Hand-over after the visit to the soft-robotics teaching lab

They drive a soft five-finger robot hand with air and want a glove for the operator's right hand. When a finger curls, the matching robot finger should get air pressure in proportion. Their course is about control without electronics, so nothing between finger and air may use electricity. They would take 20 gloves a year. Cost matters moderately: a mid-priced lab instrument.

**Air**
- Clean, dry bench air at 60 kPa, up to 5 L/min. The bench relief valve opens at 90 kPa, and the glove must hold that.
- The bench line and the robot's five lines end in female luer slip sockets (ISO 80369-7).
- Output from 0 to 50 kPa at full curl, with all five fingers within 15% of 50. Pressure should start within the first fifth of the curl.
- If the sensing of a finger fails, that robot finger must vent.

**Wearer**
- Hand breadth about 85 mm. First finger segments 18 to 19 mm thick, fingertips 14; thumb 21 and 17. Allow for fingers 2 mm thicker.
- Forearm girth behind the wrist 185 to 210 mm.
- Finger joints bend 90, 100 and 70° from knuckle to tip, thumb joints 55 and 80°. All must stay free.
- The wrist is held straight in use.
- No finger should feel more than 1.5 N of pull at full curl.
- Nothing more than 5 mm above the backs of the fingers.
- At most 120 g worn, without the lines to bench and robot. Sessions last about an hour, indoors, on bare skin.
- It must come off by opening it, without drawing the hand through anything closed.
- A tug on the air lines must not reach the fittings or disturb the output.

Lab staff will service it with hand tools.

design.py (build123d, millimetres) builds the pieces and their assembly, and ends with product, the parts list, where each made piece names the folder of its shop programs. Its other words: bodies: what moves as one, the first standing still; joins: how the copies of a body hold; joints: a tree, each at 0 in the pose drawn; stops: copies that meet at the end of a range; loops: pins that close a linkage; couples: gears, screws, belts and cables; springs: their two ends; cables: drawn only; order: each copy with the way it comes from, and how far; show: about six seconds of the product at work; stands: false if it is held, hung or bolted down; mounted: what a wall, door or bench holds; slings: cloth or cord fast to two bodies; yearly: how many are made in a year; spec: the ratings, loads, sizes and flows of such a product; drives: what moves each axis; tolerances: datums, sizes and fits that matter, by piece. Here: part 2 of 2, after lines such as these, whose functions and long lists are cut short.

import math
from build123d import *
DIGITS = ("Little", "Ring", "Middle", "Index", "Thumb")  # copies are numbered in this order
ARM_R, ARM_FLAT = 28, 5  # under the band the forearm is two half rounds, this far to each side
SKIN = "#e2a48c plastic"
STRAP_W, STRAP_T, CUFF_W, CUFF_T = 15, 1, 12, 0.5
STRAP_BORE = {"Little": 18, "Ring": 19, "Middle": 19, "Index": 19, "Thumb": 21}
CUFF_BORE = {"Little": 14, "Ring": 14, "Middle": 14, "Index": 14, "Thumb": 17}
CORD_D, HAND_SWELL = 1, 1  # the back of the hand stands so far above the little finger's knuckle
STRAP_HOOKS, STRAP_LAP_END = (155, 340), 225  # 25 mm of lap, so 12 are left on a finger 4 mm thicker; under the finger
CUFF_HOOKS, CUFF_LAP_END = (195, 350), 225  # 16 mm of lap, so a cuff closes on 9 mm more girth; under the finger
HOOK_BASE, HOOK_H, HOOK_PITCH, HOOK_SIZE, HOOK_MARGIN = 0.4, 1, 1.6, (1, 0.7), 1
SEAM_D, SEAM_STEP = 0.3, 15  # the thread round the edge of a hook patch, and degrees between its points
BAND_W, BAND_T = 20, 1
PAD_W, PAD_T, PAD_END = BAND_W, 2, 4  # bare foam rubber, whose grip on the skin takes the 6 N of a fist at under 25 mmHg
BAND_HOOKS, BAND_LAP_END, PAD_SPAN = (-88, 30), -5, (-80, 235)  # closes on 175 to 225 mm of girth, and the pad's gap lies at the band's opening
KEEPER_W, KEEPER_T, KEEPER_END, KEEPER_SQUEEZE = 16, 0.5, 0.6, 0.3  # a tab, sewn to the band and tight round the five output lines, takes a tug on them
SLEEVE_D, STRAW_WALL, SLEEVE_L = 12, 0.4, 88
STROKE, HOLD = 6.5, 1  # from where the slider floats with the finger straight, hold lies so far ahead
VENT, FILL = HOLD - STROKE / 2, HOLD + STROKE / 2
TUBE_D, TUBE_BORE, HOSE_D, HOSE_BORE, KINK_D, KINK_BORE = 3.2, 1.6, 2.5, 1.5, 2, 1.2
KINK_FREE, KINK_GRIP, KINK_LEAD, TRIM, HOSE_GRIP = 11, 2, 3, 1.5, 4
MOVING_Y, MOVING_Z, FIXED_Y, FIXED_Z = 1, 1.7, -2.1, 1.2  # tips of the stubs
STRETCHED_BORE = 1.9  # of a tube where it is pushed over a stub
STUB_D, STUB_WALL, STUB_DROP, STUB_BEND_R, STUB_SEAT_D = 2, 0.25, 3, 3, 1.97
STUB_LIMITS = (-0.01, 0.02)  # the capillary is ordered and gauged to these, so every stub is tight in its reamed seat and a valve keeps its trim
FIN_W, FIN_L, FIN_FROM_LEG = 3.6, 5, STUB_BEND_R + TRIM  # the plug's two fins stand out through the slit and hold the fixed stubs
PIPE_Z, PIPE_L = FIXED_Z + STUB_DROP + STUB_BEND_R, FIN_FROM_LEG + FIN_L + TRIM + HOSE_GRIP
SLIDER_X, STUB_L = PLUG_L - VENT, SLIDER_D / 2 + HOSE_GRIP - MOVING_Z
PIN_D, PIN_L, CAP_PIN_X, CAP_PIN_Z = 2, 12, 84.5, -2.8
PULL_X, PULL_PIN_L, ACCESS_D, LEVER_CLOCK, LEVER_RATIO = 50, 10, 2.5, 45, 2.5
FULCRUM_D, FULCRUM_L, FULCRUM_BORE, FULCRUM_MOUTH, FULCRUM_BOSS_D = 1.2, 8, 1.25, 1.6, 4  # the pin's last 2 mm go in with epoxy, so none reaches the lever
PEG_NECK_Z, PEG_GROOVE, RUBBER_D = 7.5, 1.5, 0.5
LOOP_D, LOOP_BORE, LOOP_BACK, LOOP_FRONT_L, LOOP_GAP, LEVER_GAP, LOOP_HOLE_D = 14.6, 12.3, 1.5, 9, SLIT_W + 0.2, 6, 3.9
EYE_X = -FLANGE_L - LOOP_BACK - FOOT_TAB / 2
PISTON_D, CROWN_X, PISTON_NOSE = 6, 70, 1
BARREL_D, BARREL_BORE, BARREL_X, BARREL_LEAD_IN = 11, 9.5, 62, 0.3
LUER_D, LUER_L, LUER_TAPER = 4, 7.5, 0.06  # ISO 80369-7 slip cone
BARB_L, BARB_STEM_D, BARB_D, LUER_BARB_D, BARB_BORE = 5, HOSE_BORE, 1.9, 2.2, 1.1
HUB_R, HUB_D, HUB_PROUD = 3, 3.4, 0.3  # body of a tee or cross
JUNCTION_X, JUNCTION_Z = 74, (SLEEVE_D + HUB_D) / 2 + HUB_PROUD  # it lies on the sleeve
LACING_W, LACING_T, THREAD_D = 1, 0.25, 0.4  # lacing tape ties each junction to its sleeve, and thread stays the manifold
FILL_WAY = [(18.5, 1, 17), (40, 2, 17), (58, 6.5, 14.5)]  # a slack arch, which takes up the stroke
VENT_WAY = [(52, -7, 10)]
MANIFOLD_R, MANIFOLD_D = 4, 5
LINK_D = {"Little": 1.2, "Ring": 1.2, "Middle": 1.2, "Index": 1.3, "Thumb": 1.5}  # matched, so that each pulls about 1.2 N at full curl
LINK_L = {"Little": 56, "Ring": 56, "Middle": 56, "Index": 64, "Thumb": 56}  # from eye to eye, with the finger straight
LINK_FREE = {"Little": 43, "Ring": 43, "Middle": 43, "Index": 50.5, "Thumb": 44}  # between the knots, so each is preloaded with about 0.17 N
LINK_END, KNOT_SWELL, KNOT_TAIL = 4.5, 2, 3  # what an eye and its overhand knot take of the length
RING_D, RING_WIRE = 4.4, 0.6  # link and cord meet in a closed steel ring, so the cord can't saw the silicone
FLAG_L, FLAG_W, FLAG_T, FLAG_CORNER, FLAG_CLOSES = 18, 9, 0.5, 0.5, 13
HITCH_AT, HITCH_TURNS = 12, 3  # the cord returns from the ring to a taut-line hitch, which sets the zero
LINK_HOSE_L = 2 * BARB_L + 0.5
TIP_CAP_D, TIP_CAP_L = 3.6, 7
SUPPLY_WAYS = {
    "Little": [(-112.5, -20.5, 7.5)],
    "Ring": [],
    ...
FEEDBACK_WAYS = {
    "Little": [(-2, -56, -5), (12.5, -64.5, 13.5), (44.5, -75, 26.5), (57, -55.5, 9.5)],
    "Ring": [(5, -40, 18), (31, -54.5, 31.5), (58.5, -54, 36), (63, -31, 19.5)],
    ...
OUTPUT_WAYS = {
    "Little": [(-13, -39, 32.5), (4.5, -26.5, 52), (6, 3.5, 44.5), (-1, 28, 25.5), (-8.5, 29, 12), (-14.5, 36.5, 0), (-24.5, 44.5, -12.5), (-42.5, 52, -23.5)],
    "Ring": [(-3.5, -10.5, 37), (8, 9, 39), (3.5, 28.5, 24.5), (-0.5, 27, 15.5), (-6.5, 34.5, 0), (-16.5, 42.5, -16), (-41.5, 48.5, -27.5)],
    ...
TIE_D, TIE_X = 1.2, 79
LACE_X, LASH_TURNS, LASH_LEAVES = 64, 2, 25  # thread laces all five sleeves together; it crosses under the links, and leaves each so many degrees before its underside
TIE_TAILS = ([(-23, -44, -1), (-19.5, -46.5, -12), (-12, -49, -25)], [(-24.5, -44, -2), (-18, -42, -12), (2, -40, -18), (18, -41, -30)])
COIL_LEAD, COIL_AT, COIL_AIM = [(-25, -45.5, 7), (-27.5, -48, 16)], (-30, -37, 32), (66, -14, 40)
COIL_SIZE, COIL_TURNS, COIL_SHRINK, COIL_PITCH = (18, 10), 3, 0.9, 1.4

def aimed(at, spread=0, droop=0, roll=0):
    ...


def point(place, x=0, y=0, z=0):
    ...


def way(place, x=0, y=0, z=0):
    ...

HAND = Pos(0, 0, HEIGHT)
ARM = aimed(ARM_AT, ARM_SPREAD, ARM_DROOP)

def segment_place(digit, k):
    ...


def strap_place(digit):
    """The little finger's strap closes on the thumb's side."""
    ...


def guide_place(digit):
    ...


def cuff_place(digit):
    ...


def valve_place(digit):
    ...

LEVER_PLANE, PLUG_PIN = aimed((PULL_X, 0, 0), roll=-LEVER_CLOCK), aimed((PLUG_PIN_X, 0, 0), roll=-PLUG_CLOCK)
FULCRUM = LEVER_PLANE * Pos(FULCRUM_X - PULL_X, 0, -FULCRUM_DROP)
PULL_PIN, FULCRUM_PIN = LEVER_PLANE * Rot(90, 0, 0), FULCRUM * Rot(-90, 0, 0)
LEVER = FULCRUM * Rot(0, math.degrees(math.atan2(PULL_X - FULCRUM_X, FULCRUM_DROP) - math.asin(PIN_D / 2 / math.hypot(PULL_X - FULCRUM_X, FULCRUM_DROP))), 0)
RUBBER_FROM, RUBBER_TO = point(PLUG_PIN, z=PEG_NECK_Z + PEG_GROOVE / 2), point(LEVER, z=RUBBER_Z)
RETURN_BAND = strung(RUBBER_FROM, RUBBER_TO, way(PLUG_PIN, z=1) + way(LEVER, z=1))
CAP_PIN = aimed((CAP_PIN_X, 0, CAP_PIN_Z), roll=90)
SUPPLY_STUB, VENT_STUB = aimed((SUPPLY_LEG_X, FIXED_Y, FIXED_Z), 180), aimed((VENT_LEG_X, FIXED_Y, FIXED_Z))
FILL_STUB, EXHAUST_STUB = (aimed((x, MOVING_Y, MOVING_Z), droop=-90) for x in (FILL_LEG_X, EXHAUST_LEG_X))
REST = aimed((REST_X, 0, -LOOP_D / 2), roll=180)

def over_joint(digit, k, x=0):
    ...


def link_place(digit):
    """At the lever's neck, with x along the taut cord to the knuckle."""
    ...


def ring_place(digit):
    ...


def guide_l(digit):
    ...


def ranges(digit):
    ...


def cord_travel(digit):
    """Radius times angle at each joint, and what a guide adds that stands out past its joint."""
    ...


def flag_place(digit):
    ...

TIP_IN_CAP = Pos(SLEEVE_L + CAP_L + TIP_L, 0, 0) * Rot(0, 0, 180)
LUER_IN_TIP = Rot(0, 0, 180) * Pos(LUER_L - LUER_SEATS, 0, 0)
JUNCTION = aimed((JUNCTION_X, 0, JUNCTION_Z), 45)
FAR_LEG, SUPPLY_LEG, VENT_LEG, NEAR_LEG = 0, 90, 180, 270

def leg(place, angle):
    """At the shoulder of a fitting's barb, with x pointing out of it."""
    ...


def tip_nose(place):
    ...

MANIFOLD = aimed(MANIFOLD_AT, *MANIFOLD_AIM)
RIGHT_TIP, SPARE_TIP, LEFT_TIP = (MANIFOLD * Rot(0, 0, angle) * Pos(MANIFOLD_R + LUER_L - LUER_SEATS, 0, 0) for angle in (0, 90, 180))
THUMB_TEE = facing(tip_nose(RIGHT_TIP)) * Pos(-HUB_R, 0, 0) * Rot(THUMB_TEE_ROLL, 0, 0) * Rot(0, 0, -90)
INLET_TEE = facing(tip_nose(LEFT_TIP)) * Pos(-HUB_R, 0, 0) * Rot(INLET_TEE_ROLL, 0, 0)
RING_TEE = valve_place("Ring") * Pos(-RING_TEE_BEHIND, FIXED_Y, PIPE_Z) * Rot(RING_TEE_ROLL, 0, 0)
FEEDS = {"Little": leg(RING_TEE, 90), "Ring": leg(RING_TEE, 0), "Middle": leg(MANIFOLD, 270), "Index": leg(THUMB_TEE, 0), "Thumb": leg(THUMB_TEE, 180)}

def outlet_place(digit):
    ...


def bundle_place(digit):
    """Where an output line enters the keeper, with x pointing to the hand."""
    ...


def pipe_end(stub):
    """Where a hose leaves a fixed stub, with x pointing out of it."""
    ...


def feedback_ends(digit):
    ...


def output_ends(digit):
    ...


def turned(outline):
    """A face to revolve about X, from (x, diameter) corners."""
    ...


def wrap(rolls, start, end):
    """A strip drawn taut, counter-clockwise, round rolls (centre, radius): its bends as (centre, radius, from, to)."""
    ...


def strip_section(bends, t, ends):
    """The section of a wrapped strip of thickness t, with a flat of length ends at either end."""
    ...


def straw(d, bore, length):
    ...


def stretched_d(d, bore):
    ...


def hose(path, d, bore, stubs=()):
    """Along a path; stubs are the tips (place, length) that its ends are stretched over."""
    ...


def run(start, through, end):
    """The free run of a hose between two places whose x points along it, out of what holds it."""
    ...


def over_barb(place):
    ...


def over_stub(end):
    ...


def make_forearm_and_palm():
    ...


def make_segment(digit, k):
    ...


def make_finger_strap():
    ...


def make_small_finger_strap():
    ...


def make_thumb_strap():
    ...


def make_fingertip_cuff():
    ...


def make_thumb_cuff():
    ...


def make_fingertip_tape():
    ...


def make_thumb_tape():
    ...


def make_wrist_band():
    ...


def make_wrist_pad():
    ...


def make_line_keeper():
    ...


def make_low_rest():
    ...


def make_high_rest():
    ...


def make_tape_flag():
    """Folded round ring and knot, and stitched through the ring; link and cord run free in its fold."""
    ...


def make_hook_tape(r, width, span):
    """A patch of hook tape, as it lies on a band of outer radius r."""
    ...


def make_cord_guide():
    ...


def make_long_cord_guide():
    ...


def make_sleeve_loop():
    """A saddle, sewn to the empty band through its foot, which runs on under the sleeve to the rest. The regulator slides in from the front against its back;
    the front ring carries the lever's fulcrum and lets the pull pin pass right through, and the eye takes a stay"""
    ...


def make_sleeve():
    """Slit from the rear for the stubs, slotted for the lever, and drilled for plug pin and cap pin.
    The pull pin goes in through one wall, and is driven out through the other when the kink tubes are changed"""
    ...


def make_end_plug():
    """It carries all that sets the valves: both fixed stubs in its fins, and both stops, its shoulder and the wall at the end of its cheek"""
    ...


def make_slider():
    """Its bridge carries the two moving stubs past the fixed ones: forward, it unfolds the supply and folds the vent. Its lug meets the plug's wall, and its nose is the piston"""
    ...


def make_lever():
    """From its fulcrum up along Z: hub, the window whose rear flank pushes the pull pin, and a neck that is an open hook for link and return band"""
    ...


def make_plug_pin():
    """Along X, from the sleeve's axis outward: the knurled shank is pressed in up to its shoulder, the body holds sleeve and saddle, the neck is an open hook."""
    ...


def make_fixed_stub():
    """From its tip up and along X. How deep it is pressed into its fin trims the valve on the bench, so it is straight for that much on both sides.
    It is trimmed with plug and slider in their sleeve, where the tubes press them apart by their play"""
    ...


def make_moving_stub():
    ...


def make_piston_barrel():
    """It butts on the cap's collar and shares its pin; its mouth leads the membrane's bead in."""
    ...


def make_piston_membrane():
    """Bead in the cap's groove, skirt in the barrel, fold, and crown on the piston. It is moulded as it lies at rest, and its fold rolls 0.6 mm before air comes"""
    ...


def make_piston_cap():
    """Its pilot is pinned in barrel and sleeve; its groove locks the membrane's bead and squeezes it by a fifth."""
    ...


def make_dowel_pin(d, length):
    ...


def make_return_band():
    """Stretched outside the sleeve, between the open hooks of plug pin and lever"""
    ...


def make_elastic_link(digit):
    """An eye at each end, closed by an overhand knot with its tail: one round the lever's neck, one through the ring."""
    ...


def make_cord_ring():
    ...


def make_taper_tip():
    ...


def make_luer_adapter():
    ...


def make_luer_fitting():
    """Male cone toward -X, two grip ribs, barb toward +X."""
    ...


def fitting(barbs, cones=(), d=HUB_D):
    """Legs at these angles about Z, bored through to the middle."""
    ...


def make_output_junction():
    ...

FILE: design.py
def make_junction_tie():
    """Round the sleeve, between the junction's legs, and knotted on its hub."""
    corner, top = HUB_D / 2 + 0.1, JUNCTION_Z + HUB_D / 2 + HUB_PROUD
    rolls = [((-corner, top - LACING_T), LACING_T), ((0, 0), SLEEVE_D / 2), ((corner, top - LACING_T), LACING_T)]
    with BuildPart() as part:
        extrude(strip_section(wrap(rolls, 90, 90), LACING_T, corner - 0.1).moved(Pos(-LACING_W / 2, 0, 0)), amount=LACING_W, dir=(1, 0, 0))
        with Locations((0, 0, top + 0.6 * LACING_W)):
            Sphere(0.6 * LACING_W - 0.05)
    return part.part


def make_supply_tee():
    return fitting((0, 90, 180))


def make_inlet_tee():
    return fitting((0, 90), (180,), MANIFOLD_D)


def make_supply_cross():
    return fitting((270,), (0, 90, 180), MANIFOLD_D)


def kink_tube(fixed, moving):
    """A U that hangs from two stubs, slantwise across their lanes."""
    tips = point(fixed), point(moving)
    across = Vector(tips[1].X - tips[0].X, MOVING_Y - FIXED_Y)
    r = across.length / 2
    bend_z = (FIXED_Z + MOVING_Z + math.pi * r - KINK_FREE) / 2
    feet = [Vector(tip.X, tip.Y, bend_z) for tip in tips]
    with BuildLine() as line:
        Line(tips[0] + Vector(0, 0, KINK_GRIP), feet[0])
        ThreePointArc(feet[0], feet[0] + across / 2 - Vector(0, 0, r), feet[1])
        Line(feet[1], tips[1] + Vector(0, 0, KINK_GRIP))
    return hose(line.wire(), KINK_D, KINK_BORE, [(aimed(tip, droop=90), KINK_GRIP) for tip in tips])


def make_fill_tube():
    return kink_tube(SUPPLY_STUB, FILL_STUB)


def make_vent_tube():
    return kink_tube(VENT_STUB, EXHAUST_STUB)


def stub_hose(stub_end, through, barb_place):
    return hose(Wire([over_stub(stub_end), run(stub_end, through, barb_place * Pos(BARB_L, 0, 0)), over_barb(barb_place)]), HOSE_D, HOSE_BORE, [(stub_end, HOSE_GRIP)])


def make_fill_hose():
    return stub_hose(FILL_STUB * Pos(STUB_L, 0, 0), FILL_WAY, leg(JUNCTION, SUPPLY_LEG))


def make_vent_hose():
    return stub_hose(pipe_end(VENT_STUB), VENT_WAY, leg(JUNCTION, VENT_LEG))


def make_exhaust_cuff():
    """It keeps the open stub from sinking in the bridge"""
    return straw(stretched_d(HOSE_D, HOSE_BORE), STRETCHED_BORE, HOSE_GRIP)


def make_supply_tube(digit):
    return stub_hose(valve_place(digit) * pipe_end(SUPPLY_STUB), SUPPLY_WAYS[digit][::-1], FEEDS[digit])


def air_line(start, end, through):
    return hose(Wire([over_barb(start), run(start * Pos(BARB_L, 0, 0), through, end * Pos(BARB_L, 0, 0)), over_barb(end)]), TUBE_D, TUBE_BORE)


def make_feedback_loop(digit):
    return air_line(*feedback_ends(digit), FEEDBACK_WAYS[digit])


def make_output_line(digit):
    (start, end), keeper = output_ends(digit), bundle_place(digit)
    behind = keeper * Pos(-KEEPER_W, 0, 0) * Rot(0, 0, 180)
    return hose(Wire([over_barb(start), run(start * Pos(BARB_L, 0, 0), OUTPUT_WAYS[digit], keeper), Edge.make_line(point(keeper), point(behind)),
                      run(behind, [], end * Pos(BARB_L, 0, 0)), over_barb(end)]), TUBE_D, TUBE_BORE)


def make_branch_hose():
    return air_line(leg(INLET_TEE, 90), leg(RING_TEE, 180), [])


def make_link_hose():
    return straw(TUBE_D, TUBE_BORE, LINK_HOSE_L)


def make_tip_cap():
    with BuildPart() as part:
        revolve(turned([(0, TUBE_BORE), (0, TIP_CAP_D), (TIP_CAP_L, TIP_CAP_D), (TIP_CAP_L, 0), (BARB_L + 0.5, 0), (BARB_L + 0.5, TUBE_BORE)]), axis=Axis.X)
        fillet(part.edges().sort_by(Axis.X)[-1], 1.2)
    return part.part


if __name__ == "__main__":
    valves = [HAND * valve_place(digit) for digit in DIGITS]
    strap, cuff, guide, tip_tape = make_finger_strap(), make_fingertip_cuff(), make_cord_guide(), make_fingertip_tape()
    sleeve, loop, plug, slider, plug_pin = make_sleeve(), make_sleeve_loop(), make_end_plug(), make_slider(), make_plug_pin()
    lever, pull_pin, fulcrum_pin = make_lever(), make_dowel_pin(PIN_D, PULL_PIN_L), make_dowel_pin(FULCRUM_D, FULCRUM_L)
    low_rest, high_rest, ring = make_low_rest(), make_high_rest(), make_cord_ring()
    barrel, membrane, cap, cap_pin, flag = make_piston_barrel(), make_piston_membrane(), make_piston_cap(), make_dowel_pin(PIN_D, PIN_L), make_tape_flag()
    tip, luer, junction, junction_tie, rubber = make_taper_tip(), make_luer_fitting(), make_output_junction(), make_junction_tie(), make_return_band()
    fixed_stub, moving_stub, fill, vent, fill_hose, vent_hose = make_fixed_stub(), make_moving_stub(), make_fill_tube(), make_vent_tube(), make_fill_hose(), make_vent_hose()
    tee, adapter, link_hose, link, exhaust_cuff = make_supply_tee(), make_luer_adapter(), make_link_hose(), make_elastic_link("Middle"), make_exhaust_cuff()
    strap_hooks = make_hook_tape(STRAP_BORE["Middle"] / 2 + STRAP_T, STRAP_W, STRAP_HOOKS)
    cuff_hooks = make_hook_tape(CUFF_BORE["Middle"] / 2 + CUFF_T, CUFF_W, CUFF_HOOKS)
    assembly = Compound(children=[
        HAND * make_forearm_and_palm(),  # Forearm and palm-1
        HAND * segment_place("Little", 0) * make_segment("Little", 0),  # Little first segment-1
        HAND * segment_place("Little", 1) * make_segment("Little", 1),  # Little second segment-1
        HAND * segment_place("Little", 2) * make_segment("Little", 2),  # Little end segment-1
        HAND * segment_place("Ring", 0) * make_segment("Ring", 0),  # Ring first segment-1
        HAND * segment_place("Ring", 1) * make_segment("Ring", 1),  # Ring second segment-1
        HAND * segment_place("Ring", 2) * make_segment("Ring", 2),  # Ring end segment-1
        HAND * segment_place("Middle", 0) * make_segment("Middle", 0),  # Middle first segment-1
        HAND * segment_place("Middle", 1) * make_segment("Middle", 1),  # Middle second segment-1
        HAND * segment_place("Middle", 2) * make_segment("Middle", 2),  # Middle end segment-1
        HAND * segment_place("Index", 0) * make_segment("Index", 0),  # Index first segment-1
        HAND * segment_place("Index", 1) * make_segment("Index", 1),  # Index second segment-1
        HAND * segment_place("Index", 2) * make_segment("Index", 2),  # Index end segment-1
        HAND * segment_place("Thumb", 0) * make_segment("Thumb", 0),  # Thumb first segment-1
        HAND * segment_place("Thumb", 1) * make_segment("Thumb", 1),  # Thumb end segment-1
        HAND * strap_place("Little") * make_small_finger_strap(),  # Small finger strap-1
        *[HAND * strap_place(digit) * strap for digit in DIGITS[1:4]],  # Finger strap
        HAND * strap_place("Thumb") * make_thumb_strap(),  # Thumb strap-1
        *[HAND * cuff_place(digit) * cuff for digit in DIGITS[:4]],  # Fingertip cuff
        HAND * cuff_place("Thumb") * make_thumb_cuff(),  # Thumb cuff-1
        *[HAND * cuff_place(digit) * Rot(0, 0, -90) * tip_tape for digit in DIGITS[:4]],  # Fingertip tape
        HAND * cuff_place("Thumb") * Rot(0, 0, -90) * make_thumb_tape(),  # Thumb tape-1
        HAND * strap_place("Little") * make_hook_tape(STRAP_BORE["Little"] / 2 + STRAP_T, STRAP_W, STRAP_HOOKS),  # Small strap hook tape-1
        *[HAND * strap_place(digit) * strap_hooks for digit in DIGITS[1:4]],  # Strap hook tape
        HAND * strap_place("Thumb") * make_hook_tape(STRAP_BORE["Thumb"] / 2 + STRAP_T, STRAP_W, STRAP_HOOKS),  # Thumb strap hook tape-1
        *[HAND * cuff_place(digit) * cuff_hooks for digit in DIGITS[:4]],  # Cuff hook tape
        HAND * cuff_place("Thumb") * make_hook_tape(CUFF_BORE["Thumb"] / 2 + CUFF_T, CUFF_W, CUFF_HOOKS),  # Thumb cuff hook tape-1
        *[HAND * guide_place(digit) * guide for digit in DIGITS if digit != "Middle"],  # Cord guide
        HAND * guide_place("Middle") * make_long_cord_guide(),  # Long cord guide-1
        HAND * ARM * make_wrist_pad(),  # Wrist pad-1
        HAND * ARM * make_wrist_band(),  # Wrist band-1
        HAND * ARM * Pos(0, ARM_FLAT, 0) * make_hook_tape(ARM_R + PAD_T + BAND_T, BAND_W, BAND_HOOKS),  # Band hook tape-1
        HAND * ARM * make_line_keeper(),  # Line keeper-1
        *[valve * loop for valve in valves],  # Sleeve loop
        *[valve * REST * low_rest for valve in valves[:2]],  # Low rest
        *[valve * REST * high_rest for valve in valves[2:]],  # High rest
        *[valve * sleeve for valve in valves],  # Sleeve
        *[valve * plug for valve in valves],  # End plug
        *[valve * slider for valve in valves],  # Slider
        *[valve * LEVER * lever for valve in valves],  # Lever
        *[valve * PULL_PIN * Pos(0, 0, -PULL_PIN_L / 2) * pull_pin for valve in valves],  # Pull pin
        *[valve * FULCRUM_PIN * Pos(0, 0, -FULCRUM_L / 2) * fulcrum_pin for valve in valves],  # Fulcrum pin
        *[valve * PLUG_PIN * Rot(0, -90, 0) * plug_pin for valve in valves],  # Plug pin
        *[valve * CAP_PIN * Pos(0, 0, -PIN_L / 2) * cap_pin for valve in valves],  # Cap pin
        *[valve * stub * fixed_stub for stub in (SUPPLY_STUB, VENT_STUB) for valve in valves],  # Fixed stub
        *[valve * stub * moving_stub for stub in (FILL_STUB, EXHAUST_STUB) for valve in valves],  # Moving stub
        *[valve * RETURN_BAND * rubber for valve in valves],  # Return band
        *[valve * barrel for valve in valves],  # Piston barrel
        *[valve * membrane for valve in valves],  # Piston membrane
        *[valve * Pos(SLEEVE_L, 0, 0) * cap for valve in valves],  # Piston cap
        *[valve * TIP_IN_CAP * tip for valve in valves],  # Taper tip
        *[HAND * place * adapter for place in (RIGHT_TIP, SPARE_TIP, LEFT_TIP)],  # Luer adapter
        *[valve * TIP_IN_CAP * LUER_IN_TIP * luer for valve in valves],  # Luer fitting
        *[HAND * outlet_place(digit) * luer for digit in DIGITS],  # Luer fitting
        HAND * INLET_TEE * make_inlet_tee(),  # Inlet tee-1
        HAND * MANIFOLD * make_supply_cross(),  # Supply cross-1
        *[HAND * place * tee for place in (RING_TEE, THUMB_TEE)],  # Supply tee
        *[HAND * place * link_hose for place in (tip_nose(LEFT_TIP), tip_nose(RIGHT_TIP))],  # Link hose
        HAND * tip_nose(SPARE_TIP) * make_tip_cap(),  # Tip cap-1
        HAND * make_branch_hose(),  # Branch hose-1
        HAND * make_supply_tube("Little"),  # Little supply tube-1
        HAND * make_supply_tube("Ring"),  # Ring supply tube-1
        HAND * make_supply_tube("Middle"),  # Middle supply tube-1
        HAND * make_supply_tube("Index"),  # Index supply tube-1
        HAND * make_supply_tube("Thumb"),  # Thumb supply tube-1
        HAND * make_feedback_loop("Little"),  # Little feedback loop-1
        HAND * make_feedback_loop("Ring"),  # Ring feedback loop-1
        HAND * make_feedback_loop("Middle"),  # Middle feedback loop-1
        HAND * make_feedback_loop("Index"),  # Index feedback loop-1
        HAND * make_feedback_loop("Thumb"),  # Thumb feedback loop-1
        HAND * make_output_line("Little"),  # Little output line-1
        HAND * make_output_line("Ring"),  # Ring output line-1
        HAND * make_output_line("Middle"),  # Middle output line-1
        HAND * make_output_line("Index"),  # Index output line-1
        HAND * make_output_line("Thumb"),  # Thumb output line-1
        *[valve * JUNCTION * junction for valve in valves],  # Output junction
        *[valve * Pos(JUNCTION_X, 0, 0) * junction_tie for valve in valves],  # Junction tie
        *[valve * fill for valve in valves],  # Fill tube
        *[valve * vent for valve in valves],  # Vent tube
        *[valve * EXHAUST_STUB * Pos(STUB_L - HOSE_GRIP, 0, 0) * exhaust_cuff for valve in valves],  # Exhaust cuff
        *[valve * fill_hose for valve in valves],  # Fill hose
        *[valve * vent_hose for valve in valves],  # Vent hose
        *[HAND * link_place(digit) * link for digit in DIGITS[:3]],  # Elastic link
        HAND * link_place("Index") * make_elastic_link("Index"),  # Long elastic link-1
        HAND * link_place("Thumb") * make_elastic_link("Thumb"),  # Thumb elastic link-1
        *[HAND * ring_place(digit) * ring for digit in DIGITS],  # Cord ring
        *[HAND * flag_place(digit) * flag for digit in DIGITS],  # Tape flag
    ])

# ---------------------------------------------------------------- the product
WEARER = {"bought": "wearer's right hand", "prop": True, "material": "silicone", "finish": SKIN}
SEGMENT_NAMES = {digit: ("first", "end") if digit == "Thumb" else ("first", "second", "end") for digit in DIGITS}
MILKY, BLUE, DYED = "#d4d2d8 plastic", "#4a78cf plastic", "#8fc4e4 plastic"
HOOK_TAPE = {"material": "fabric", "finish": "black fabric"}
KINK_TUBE = {"material": "silicone", "finish": MILKY, "tube": KINK_D}
THIN_HOSE = {"material": "silicone", "finish": MILKY, "tube": HOSE_D}
AIR_TUBE = {"material": "silicone", "finish": MILKY, "tube": TUBE_D}
FITTING = {"material": "PP", "finish": "white plastic"}
PISTON_AREA = math.pi * ((BARREL_BORE + PISTON_D) / 4) ** 2
OUTPUT_KPA, SUPPLY_KPA, RELIEF_KPA = 50, 60, 90
LINK_MODULUS = 0.55  # MPa in shear: silicone of 40 Shore A
WORN_GRAMS = 80


def world(p):
    return [round(v, 2) for v in point(HAND, *p)]


def heading(place, **along):
    return [round(v, 5) for v in way(place, **along)]


def made(folder, material, finish):
    return {"folder": folder, "material": material, "finish": finish}


def pushed(copy, place, travel, **along):
    return {"put": [copy], "from": heading(place, **along), "travel": travel}


def threaded_stub(copy, place):
    """Down between the fins, and along into its own."""
    return {"put": [copy], "path": [[round(v, 3) for v in move] for move in (way(place, x=-1) * (PIPE_L - FIN_FROM_LEG + 0.3), way(place, z=1) * 10)]}


def laid(copy, how):
    return {"put": [copy], "in_place": how}


def link_newtons(digit):
    """The elastic link's pull at full curl, with the slider holding."""
    stretch = (LINK_L[digit] - 2 * LINK_END + cord_travel(digit) - LEVER_RATIO * HOLD) / LINK_FREE[digit]
    return round(LINK_MODULUS * math.pi * LINK_D[digit] ** 2 / 4 * (stretch - stretch**-2), 1)


def curl(seconds, share, valve, digits=DIGITS):
    move = {f"{digit.lower()} {joint}": round(bend * share, 1) for digit in digits for joint, bend in ranges(digit).items()}
    return {"move": {**move, **{f"{digit.lower()} valve": valve for digit in digits}}, "seconds": seconds}


def worn(digit):
    """The copies of one digit: strap, its hooks, cuff, its hooks, guide and elastic link."""
    n = DIGITS.index(digit)
    strap = {"Little": ("Small finger strap-1", "Small strap hook tape-1"), "Thumb": ("Thumb strap-1", "Thumb strap hook tape-1")}.get(digit, (f"Finger strap-{n}", f"Strap hook tape-{n}"))
    cuff = ("Thumb cuff-1", "Thumb cuff hook tape-1") if digit == "Thumb" else (f"Fingertip cuff-{n + 1}", f"Cuff hook tape-{n + 1}")
    guide = "Long cord guide-1" if digit == "Middle" else f"Cord guide-{n + (n < 2)}"
    link = {"Index": "Long elastic link-1", "Thumb": "Thumb elastic link-1"}.get(digit, f"Elastic link-{n + 1}")
    return (*strap, *cuff, guide, link)


def cord_way(digit):
    """One length: from its hitch through the ring, over the knuckle, through the guide, to its stitches under the cuff."""
    first, *rest = (f"{digit.lower()} {part}" for part in SEGMENT_NAMES[digit])
    along = heading(segment_place(digit, 0), x=1)
    through = [*hitch_way(digit), ["arm", world(over_joint(digit, 0)), heading(link_place(digit), x=1)], *([first, world(point(guide_place(digit), x)), along] for x in (0, guide_l(digit)))]
    if len(rest) == 2:
        through.append([rest[0], world(over_joint(digit, 2, -3)), along])
    return through + [[rest[-1], world(point(cuff_place(digit), x, 0, (CUFF_BORE[digit] + CORD_D) / 2)), along] for x in (-CUFF_W / 2, CUFF_W / 2 - 1)]


def hitch_way(digit):
    """The cord's tail lies in turns round its own standing part, runs back into the flag, passes through the ring, and comes forward through those turns."""
    ring, body, r = ring_place(digit), f"{digit.lower()} cord", 0.9 * CORD_D
    start, wire, bight = FLAG_L / 2 + HITCH_AT - HITCH_TURNS * CORD_D, ring * Pos((RING_D - RING_WIRE) / 2, 0, 0), (RING_WIRE + CORD_D) / 2
    turns = [(ring * Rot(90 * k, 0, 0), start + k * CORD_D / 4) for k in range(4 * HITCH_TURNS, 0, -1)]
    return [*([body, world(point(turn, x, r)), heading(turn, x=-CORD_D, z=-2 * math.pi * r)] for turn, x in turns),
            [body, world(point(ring, start - CORD_D, r)), heading(ring, x=-1)],
            *([body, world(point(turn, y=bight)), heading(turn, x=-1)] for turn in (wire * Rot(0, 0, angle) for angle in range(0, 181, 45))),
            *([body, world(point(ring, x)), heading(ring, x=1)] for x in (start - CORD_D, FLAG_L / 2 + HITCH_AT + CORD_D))]


def seams(digit):
    """The stitching round the bare end of a strap's hook patch: along both edges, and across."""
    body, r, edge = f"{digit.lower()} first", STRAP_BORE[digit] / 2 + STRAP_T + HOOK_BASE + SEAM_D / 2, STRAP_W / 2 - HOOK_MARGIN - SEAM_D / 2
    rows = [strap_place(digit) * Rot(angle, 0, 0) for angle in range(STRAP_HOOKS[0], STRAP_LAP_END, SEAM_STEP)]
    return [*([[body, world(point(row, x, r)), heading(row, z=1)] for row in rows] for x in (-edge, edge)),
            [[body, world(point(rows[0], x, r)), heading(rows[0], x=1)] for x in (-edge, edge)]]


def stay(fitting_place, digit):
    """From a fitting's hub to a saddle's eye, shorter than the hose between them, so that a tug on the bench line goes into the band."""
    hub, eye = point(fitting_place), point(valve_place(digit), EYE_X, 0, -LOOP_BORE / 2)
    along = (eye - hub).normalized()
    return [["arm", world(at), [round(v, 5) for v in along]] for at in (hub + along * MANIFOLD_D / 2, eye)]


def tie_way(points):
    path = Edge.make_spline([point(valve_place("Little"), TIE_X, 0, (SLEEVE_D + TIE_D) / 2), *map(Vector, points)])
    steps = round(path.length / 5)
    return [["arm", world(path @ (k / steps)), [round(v, 5) for v in path % (k / steps)]] for k in range(steps + 1)]


def lashing(digits, x, d):
    """From a knot on top of the first sleeve, a hitch round each sleeve in turn. Nothing of it goes round the wearer."""
    r, through = (SLEEVE_D + d) / 2, []
    for digit in digits:
        start = 180 if digit == digits[0] else 0
        for angle in (*range(start, 360 * LASH_TURNS - 45, 45), 360 * LASH_TURNS - LASH_LEAVES):
            turn = valve_place(digit) * aimed((x + d * (angle - start) / 360, 0, 0), roll=angle)
            through.append(["arm", world(point(turn, z=-r)), heading(turn, x=d, y=2 * math.pi * r)])
    return through


def coil():
    """The tie's spare length, in eighths of a turn."""
    long, wide = COIL_SIZE
    for k in range(8 * COIL_TURNS + 1):
        turns = k / 8
        angle, shrink = math.radians(225 - 360 * turns), COIL_SHRINK * turns
        yield point(aimed(COIL_AT, *COIL_AIM), (long - shrink) * math.cos(angle), (wide - shrink / 2) * math.sin(angle), COIL_PITCH * turns)


bodies = {"arm": ["Forearm and palm-1"]}
joints, loops, drives, stops, couples, springs, slings, flows, work = [], [], [], [], [], [], [], [], []
cables = [{"d": TIE_D, "finish": "black fabric", "through": through} for through in (lashing(DIGITS[:2], TIE_X, TIE_D), *map(tie_way, (*TIE_TAILS, [*COIL_LEAD, *coil()])))]
cables += [{"d": SEAM_D, "finish": "grey fabric", "through": through} for digit in DIGITS for through in seams(digit)]
cables += [{"d": THREAD_D, "finish": "white fabric", "through": through} for through in (lashing(DIGITS, LACE_X, THREAD_D), stay(INLET_TEE, "Ring"), stay(MANIFOLD, "Index"), stay(THUMB_TEE, "Thumb"))]
joins = [[copy, "Wrist band-1", "sew"] for copy in ("Wrist pad-1", "Band hook tape-1", "Line keeper-1")]
hand, saddle_steps, regulator_steps, line_steps, finger_steps = ["Forearm and palm-1"], [], [], [], []
FEED_COPIES = {"Little": "Supply tee-1", "Ring": "Supply tee-1", "Middle": "Supply cross-1", "Index": "Supply tee-2", "Thumb": "Supply tee-2"}

for n, digit in enumerate(DIGITS, 1):
    name, valve = digit.lower(), valve_place(digit)
    strap_copy, strap_hook, cuff_copy, cuff_hook, guide_copy, link_copy = worn(digit)
    supply, feedback, output = (f"{digit} {line}-1" for line in ("supply tube", "feedback loop", "output line"))
    supply_stub, vent_stub, fill_stub, exhaust_stub = (f"{kind} stub-{n + k}" for kind in ("Fixed", "Moving") for k in (0, 5))
    rest_copy = f"Low rest-{n}" if n <= 2 else f"High rest-{n - 2}"
    tip_copy = "Thumb tape-1" if digit == "Thumb" else f"Fingertip tape-{n}"
    segments = [f"{digit} {part} segment-1" for part in SEGMENT_NAMES[digit]]
    hand += segments
    on = "arm"
    for k, (joint, bend) in enumerate(ranges(digit).items()):
        moves = f"{name} {SEGMENT_NAMES[digit][k]}"
        bodies[moves] = [segments[k]]
        joints.append({"name": f"{name} {joint}", "type": "hinge", "on": on, "moves": moves, "at": world(point(segment_place(digit, k))),
                       "axis": heading(segment_place(digit, k), y=1), "range": [0, bend], "holds_by": "hand"})
        on = moves
    bodies[f"{name} first"] += [strap_copy, strap_hook, guide_copy]
    bodies[f"{name} end"] += [cuff_copy, cuff_hook, tip_copy]
    bodies[f"{name} cord"] = [f"Tape flag-{n}", f"Cord ring-{n}", link_copy]
    bodies[f"{name} lever"] = [f"Lever-{n}"]
    bodies[f"{name} slider"] = [f"Slider-{n}", f"Pull pin-{n}", fill_stub, exhaust_stub, f"Exhaust cuff-{n}"]
    # Ring and flag have no guide: they hang between link and cord, and go along them
    joints += [{"name": f"{name} cord", "type": "slide", "on": "arm", "moves": f"{name} cord", "at": world(point(flag_place(digit))),
                "axis": heading(link_place(digit), x=1), "range": [0, cord_travel(digit)], "slack": True},
               {"name": f"{name} valve", "type": "slide", "on": "arm", "moves": f"{name} slider", "at": world(point(valve, PULL_X)), "axis": heading(valve, x=1), "range": [VENT, FILL]},
               {"name": f"{name} lever", "type": "hinge", "on": "arm", "moves": f"{name} lever", "at": world(point(valve * FULCRUM)), "axis": heading(valve * FULCRUM, y=1)}]
    loops.append({"between": [f"{name} lever", f"{name} slider"], "type": "slot", "at": world(point(valve * PULL_PIN)), "axis": heading(valve * FULCRUM, y=1), "along": heading(valve * LEVER, z=1)})
    # No controller moves the slider: the finger draws it forward, and the output air drives it back on this piston
    drives.append({"joint": f"{name} valve", "by": [f"Piston barrel-{n}", f"Slider-{n}"], "rated": round(PISTON_AREA * OUTPUT_KPA / 1000, 1),
                   "peak": round(PISTON_AREA * RELIEF_KPA / 1000, 1), "speed": 4 * STROKE})
    stops += [{"joint": f"{name} valve", "at": end, "between": [f"Slider-{n}", f"End plug-{n}"]} for end in (VENT, FILL)]
    couples.append({"follows": f"{name} cord", "drive": f"{name} knuckle", "ratio": cord_travel(digit) / ranges(digit)["knuckle"], "cable": True})
    work.append({"drive": f"{name} knuckle", "by": "finger", "out": f"{name} cord", "travel": cord_travel(digit), "newtons": link_newtons(digit)})
    springs += [{"copy": f"Return band-{n}", "from": ["arm", world(point(valve, *RUBBER_FROM))], "to": [f"{name} lever", world(point(valve, *RUBBER_TO))]},
                {"copy": link_copy, "from": [f"{name} lever", world(point(link_place(digit)))], "to": [f"{name} cord", world(point(link_place(digit), LINK_L[digit]))]}]
    slings += [[f"{piece}-{n}", "arm", f"{name} slider"] for piece in ("Piston membrane", "Fill tube", "Vent tube", "Fill hose")]
    cables.append({"d": CORD_D, "finish": "white fabric", "through": cord_way(digit)})
    outlet = world(point(outlet_place(digit), 1 - LUER_L))
    flows += [{"of": "air", "bar": SUPPLY_KPA / 100, "in": world(point(INLET_TEE, 1 - MANIFOLD_R - LUER_L)), "out": outlet,
               "open": {f"{name} valve": FILL}, "shut": {f"{name} valve": HOLD}, "bore": 1},
              {"of": "air", "bar": OUTPUT_KPA / 100, "in": outlet, "out": world(point(valve * EXHAUST_STUB, STUB_L - 1)),
               "open": {f"{name} valve": VENT}, "shut": {f"{name} valve": HOLD}, "bore": 1}]
    joins += [[f"Sleeve loop-{n}", "Wrist band-1", "sew"], [f"Piston membrane-{n}", f"Piston cap-{n}", "snap"], *([f"Junction tie-{n}", f"{piece}-{n}", "tie"] for piece in ("Sleeve", "Output junction")),
              *([copy, f"Sleeve loop-{n}", "glue"] for copy in (rest_copy, f"Fulcrum pin-{n}")), [link_copy, f"Cord ring-{n}", "linked"], [f"Tape flag-{n}", f"Cord ring-{n}", "tie"],
              *([a, b, "sew"] for a, b in ((guide_copy, strap_copy), (strap_hook, strap_copy), (cuff_hook, cuff_copy), (tip_copy, cuff_copy))),
              *([f"{a}-{n}", f"{b}-{n}", "press"] for a, b in (
                  ("Plug pin", "End plug"), ("Pull pin", "Slider"), ("Cap pin", "Piston cap"), ("Taper tip", "Piston cap"), ("Luer fitting", "Taper tip"))),
              *([a, b, "press"] for a, b in (
                  (supply_stub, f"End plug-{n}"), (vent_stub, f"End plug-{n}"), (fill_stub, f"Slider-{n}"), (exhaust_stub, f"Slider-{n}"), (f"Exhaust cuff-{n}", exhaust_stub),
                  (supply, supply_stub), (f"Fill tube-{n}", supply_stub), (f"Vent tube-{n}", vent_stub), (f"Vent hose-{n}", vent_stub),
                  (supply, FEED_COPIES[digit]), (feedback, f"Luer fitting-{n}"), (f"Luer fitting-{n + 5}", output))),
              *([line, f"Output junction-{n}", "press"] for line in (f"Fill hose-{n}", f"Vent hose-{n}", feedback, output))]
    saddle_steps += [{"group": f"{name} saddle", "steps": [{"put": [f"Sleeve loop-{n}"]}, pushed(rest_copy, valve, 8, z=-1)]}, pushed(f"@{name} saddle", valve, 20, z=1)]
    regulator_steps[:0] = [  # the thumb's first, so that each one's pins go in from the free side
        {"group": f"{name} slider", "steps": [{"put": [f"Slider-{n}"]}, pushed(fill_stub, valve, 6, z=1), pushed(exhaust_stub, valve, 6, z=1), pushed(f"Exhaust cuff-{n}", valve, 6, z=1)]},
        {"group": f"{name} valves", "steps": [
            {"put": [f"End plug-{n}"]}, threaded_stub(vent_stub, valve * VENT_STUB), threaded_stub(supply_stub, valve * SUPPLY_STUB),
            pushed(f"@{name} slider", valve, 12, y=1), pushed(f"Fill tube-{n}", valve, 10, z=-1), pushed(f"Vent tube-{n}", valve, 10, z=-1)]},
        {"group": f"{name} nose", "steps": [
            {"put": [f"Piston cap-{n}"]}, pushed(f"Piston membrane-{n}", valve, 6, x=-1), pushed(f"Piston barrel-{n}", valve, 26, x=-1),
            pushed(f"Taper tip-{n}", valve, 16, x=1), pushed(f"Luer fitting-{n}", valve, 10, x=1)]},
        {"group": f"{name} regulator", "steps": [
            {"put": [f"Sleeve-{n}"]}, pushed(f"@{name} valves", valve, 72, x=-1),
            pushed(f"@{name} nose", valve, 28, x=1), pushed(f"Cap pin-{n}", valve, 14, y=1), pushed(f"Output junction-{n}", valve, 8, z=1),
            laid(f"Junction tie-{n}", "tied"), laid(f"Fill hose-{n}", "threaded"), laid(f"Vent hose-{n}", "threaded")]},
        pushed(f"@{name} regulator", valve, 60, x=1), pushed(f"Plug pin-{n}", valve * PLUG_PIN, 9, z=1), pushed(f"Lever-{n}", valve * LEVER, 17, z=1),
        pushed(f"Fulcrum pin-{n}", valve * FULCRUM_PIN, FULCRUM_L + 1, z=1), pushed(f"Pull pin-{n}", valve * PULL_PIN, PULL_PIN_L + 3, z=1)]
    line_steps += [laid(link_copy, "tied"), laid(f"Cord ring-{n}", "tied"), laid(f"Tape flag-{n}", "wound"), laid(f"Return band-{n}", "wound"),
                   *(laid(line, "threaded") for line in (supply, feedback, output)), pushed(f"Luer fitting-{n + 5}", outlet_place(digit), 8, x=-1)]
    finger_steps += [pushed(guide_copy, guide_place(digit), 15, z=1), laid(strap_hook, "wound"), laid(strap_copy, "wound"), laid(cuff_hook, "wound"), laid(cuff_copy, "wound"), laid(tip_copy, "wound")]

joins += [[a, b, "press"] for a, b in (
    *((f"Luer adapter-{n}", "Supply cross-1") for n in (1, 2, 3)), ("Tip cap-1", "Luer adapter-2"), ("Link hose-2", "Luer adapter-1"), ("Link hose-2", "Supply tee-2"),
    ("Link hose-1", "Luer adapter-3"), ("Link hose-1", "Inlet tee-1"), ("Branch hose-1", "Inlet tee-1"), ("Branch hose-1", "Supply tee-1"))]
manifold_steps = [
    {"put": ["Supply cross-1"]}, *(pushed(f"Luer adapter-{n}", place, 10, x=1) for n, place in enumerate((RIGHT_TIP, SPARE_TIP, LEFT_TIP), 1)), pushed("Tip cap-1", SPARE_TIP, 8, x=1),
    pushed("Link hose-2", RIGHT_TIP, 8, x=1), pushed("Supply tee-2", RIGHT_TIP, 8, x=1),
    *(pushed(copy, LEFT_TIP, 8, x=1) for copy in ("Link hose-1", "Inlet tee-1")),
    laid("Branch hose-1", "threaded"), pushed("Supply tee-1", RING_TEE, 8, x=1)]

product = {
    "name": "Pneumatic input glove",
    "yearly": 20,
    "pieces": {
        "Forearm and palm": WEARER,
        **{f"{digit} {part} segment": WEARER for digit in DIGITS for part in SEGMENT_NAMES[digit]},
        "Finger strap": made("finger_strap", "fabric", "black fabric"),
        "Small finger strap": made("small_finger_strap", "fabric", "black fabric"),
        "Thumb strap": made("thumb_strap", "fabric", "black fabric"),
        "Fingertip cuff": made("fingertip_cuff", "fabric", "black fabric"),
        "Thumb cuff": made("thumb_cuff", "fabric", "black fabric"),
        "Fingertip tape": made("fingertip_tape", "fabric", "black fabric"),
        "Thumb tape": made("thumb_tape", "fabric", "black fabric"),
        "Wrist band": made("wrist_band", "fabric", "black fabric"),
        "Wrist pad": made("wrist_pad", "foam", "black foam"),
        "Line keeper": made("line_keeper", "fabric", "black fabric"),
        "Low rest": made("low_rest", "foam", "white foam"),
        "High rest": made("high_rest", "foam", "white foam"),
        "Tape flag": made("tape_flag", "fabric", "white fabric"),
        "Cord guide": made("cord_guide", "PP", "black plastic"),
        "Long cord guide": made("long_cord_guide", "PP", "black plastic"),
        "Sleeve loop": made("sleeve_loop", "PA12", "white plastic"),
        "Sleeve": made("sleeve", "PP", "clear"),
        "End plug": made("end_plug", "PA12", DYED),
        "Slider": made("slider", "acetal (POM)", DYED),
        "Lever": made("lever", "PA12", "white plastic"),
        "Plug pin": made("plug_pin", "acetal (POM)", "white plastic"),
        "Fixed stub": made("fixed_stub", "stainless steel 304", "stainless steel"),
        "Moving stub": made("moving_stub", "stainless steel 304", "stainless steel"),
        "Piston barrel": made("piston_barrel", "PP", "#4fbfa6 plastic"),
        "Piston membrane": made("piston_membrane", "silicone", "clear"),
        "Piston cap": made("piston_cap", "PP", "black plastic"),
        **{name: {"bought": f"hook tape for the {name[:-10].lower()}", **HOOK_TAPE} for name in ("Strap hook tape", "Small strap hook tape", "Thumb strap hook tape", "Cuff hook tape", "Thumb cuff hook tape", "Band hook tape")},
        "Cap pin": {"bought": f"ISO2338 {PIN_D}x{PIN_L}"},
        "Pull pin": {"bought": f"ISO2338 {PIN_D}x{PULL_PIN_L}"},
        "Fulcrum pin": {"bought": f"ISO2338 {FULCRUM_D}x{FULCRUM_L}"},
        "Cord ring": {"bought": f"closed rig ring {RING_D}, wire {RING_WIRE}", "material": "stainless steel 304", "finish": "stainless steel"},
        "Return band": {"bought": f"rubber band, round {RUBBER_D}, 34 flat", "material": "rubber NR", "finish": "#e8e0cc rubber"},
        **{name: {"bought": f"silicone cord {LINK_D[digit]}, 40 Shore A, {LINK_FREE[digit]} free between two knotted eyes", "material": "silicone", "finish": "white rubber"}
           for name, digit in (("Elastic link", "Middle"), ("Long elastic link", "Index"), ("Thumb elastic link", "Thumb"))},
        "Taper tip": {"bought": "tapered dispensing tip with luer hub, 16 gauge", "material": "HDPE", "finish": BLUE},
        "Luer adapter": {"bought": "female luer to 1/16 inch hose", "material": "HDPE", "finish": BLUE},
        "Tip cap": {"bought": "silicone tip cap 1.6", "material": "silicone", "finish": MILKY},
        "Luer fitting": {"bought": "male luer to 1/16 inch barb", **FITTING},
        "Output junction": {"bought": "barbed cross 1/16 inch", **FITTING},
        "Junction tie": {"bought": f"polyester lacing tape {LACING_W} x {LACING_T}", "material": "fabric", "finish": "white fabric"},
        "Supply tee": {"bought": "barbed tee 1/16 inch", **FITTING},
        "Inlet tee": {"bought": "tee, male luer and two 1/16 inch barbs", **FITTING},
        "Supply cross": {"bought": "cross, three male luers and a 1/16 inch barb", **FITTING},
        **{name: {"bought": f"silicone tube {KINK_BORE} x {KINK_D}, {name.lower()}", **KINK_TUBE} for name in ("Fill tube", "Vent tube")},
        **{name: {"bought": f"silicone tube {HOSE_BORE} x {HOSE_D}, {name.lower()}", **THIN_HOSE} for name in ("Fill hose", "Vent hose", "Exhaust cuff", *(f"{digit} supply tube" for digit in DIGITS))},
        **{name: {"bought": f"silicone tube {TUBE_BORE} x {TUBE_D}, {name.lower()}", **AIR_TUBE}
           for name in ("Link hose", "Branch hose", *(f"{digit} {line}" for line in ("feedback loop", "output line") for digit in DIGITS))},
    },
    "bodies": bodies, "joins": joins, "joints": joints, "loops": loops, "drives": drives, "stops": stops, "couples": couples, "springs": springs, "slings": slings,
    # Supply: no electrics and no motors. Bench air at 60 kPa and 5 L/min enters at the inlet luer; its regulator, 90 kPa relief valve and dump valve stay on the bench.
    # With the finger straight, the link's 0.17 N floats the slider with the vent just open. The finger stretches the link (to about 1.2 N), and the lever pushes the slider to fill,
    # which takes an eighth of its curl (the thumb's, a sixth). The output presses on the piston (47 mm2) and moves the slider back to hold, where it balances 2.5 times the link, less
    # return band and membrane (0.6 N at the slider): 0 to about 50 kPa at the outlet luer, give or take 1.5 for friction. A kink takes 0.1 N at most. A slack or broken cord vents.
    "cables": cables,
    "order": [{"put": hand}, laid("Wrist pad-1", "wound"), laid("Band hook tape-1", "wound"), laid("Wrist band-1", "wound"), *saddle_steps, *regulator_steps,
              {"group": "supply manifold", "steps": manifold_steps}, {"put": ["@supply manifold"], "from": [0, 0, 1], "travel": 40}, *line_steps, laid("Line keeper-1", "wound"), *finger_steps],
    "show": [curl(0.7, 0.55, FILL, ["Index"]), curl(0.3, 0.55, HOLD, ["Index"]), curl(0.6, 0, VENT, ["Index"]), curl(0.1, 0, 0),
             curl(0.9, 0.55, FILL, ["Little", "Ring", "Thumb"]), curl(0.3, 0.55, HOLD, ["Little", "Ring", "Thumb"]), curl(0.7, 0, VENT, ["Little", "Ring", "Thumb"]), curl(0.1, 0, 0),
             curl(1.1, 0.7, FILL, DIGITS[:4]), curl(0.5, 0.7, HOLD, DIGITS[:4]), curl(0.9, 0, VENT, DIGITS[:4]), curl(0.1, 0, 0)],
    "stands": False, "mounted": ["Forearm and palm-1"],
    "tolerances": {name: {"features": [{"at": [x, STUB_D / 2, z], "size": list(STUB_LIMITS)} for x, z in legs]}
                   for name, legs in (("Fixed stub", [(PIPE_L / 2, PIPE_Z - FIXED_Z), (0, STUB_DROP / 2)]), ("Moving stub", [(STUB_L / 2, 0)]))},
    "spec": {"grams": WORN_GRAMS, "flows": flows, "work": work},
}
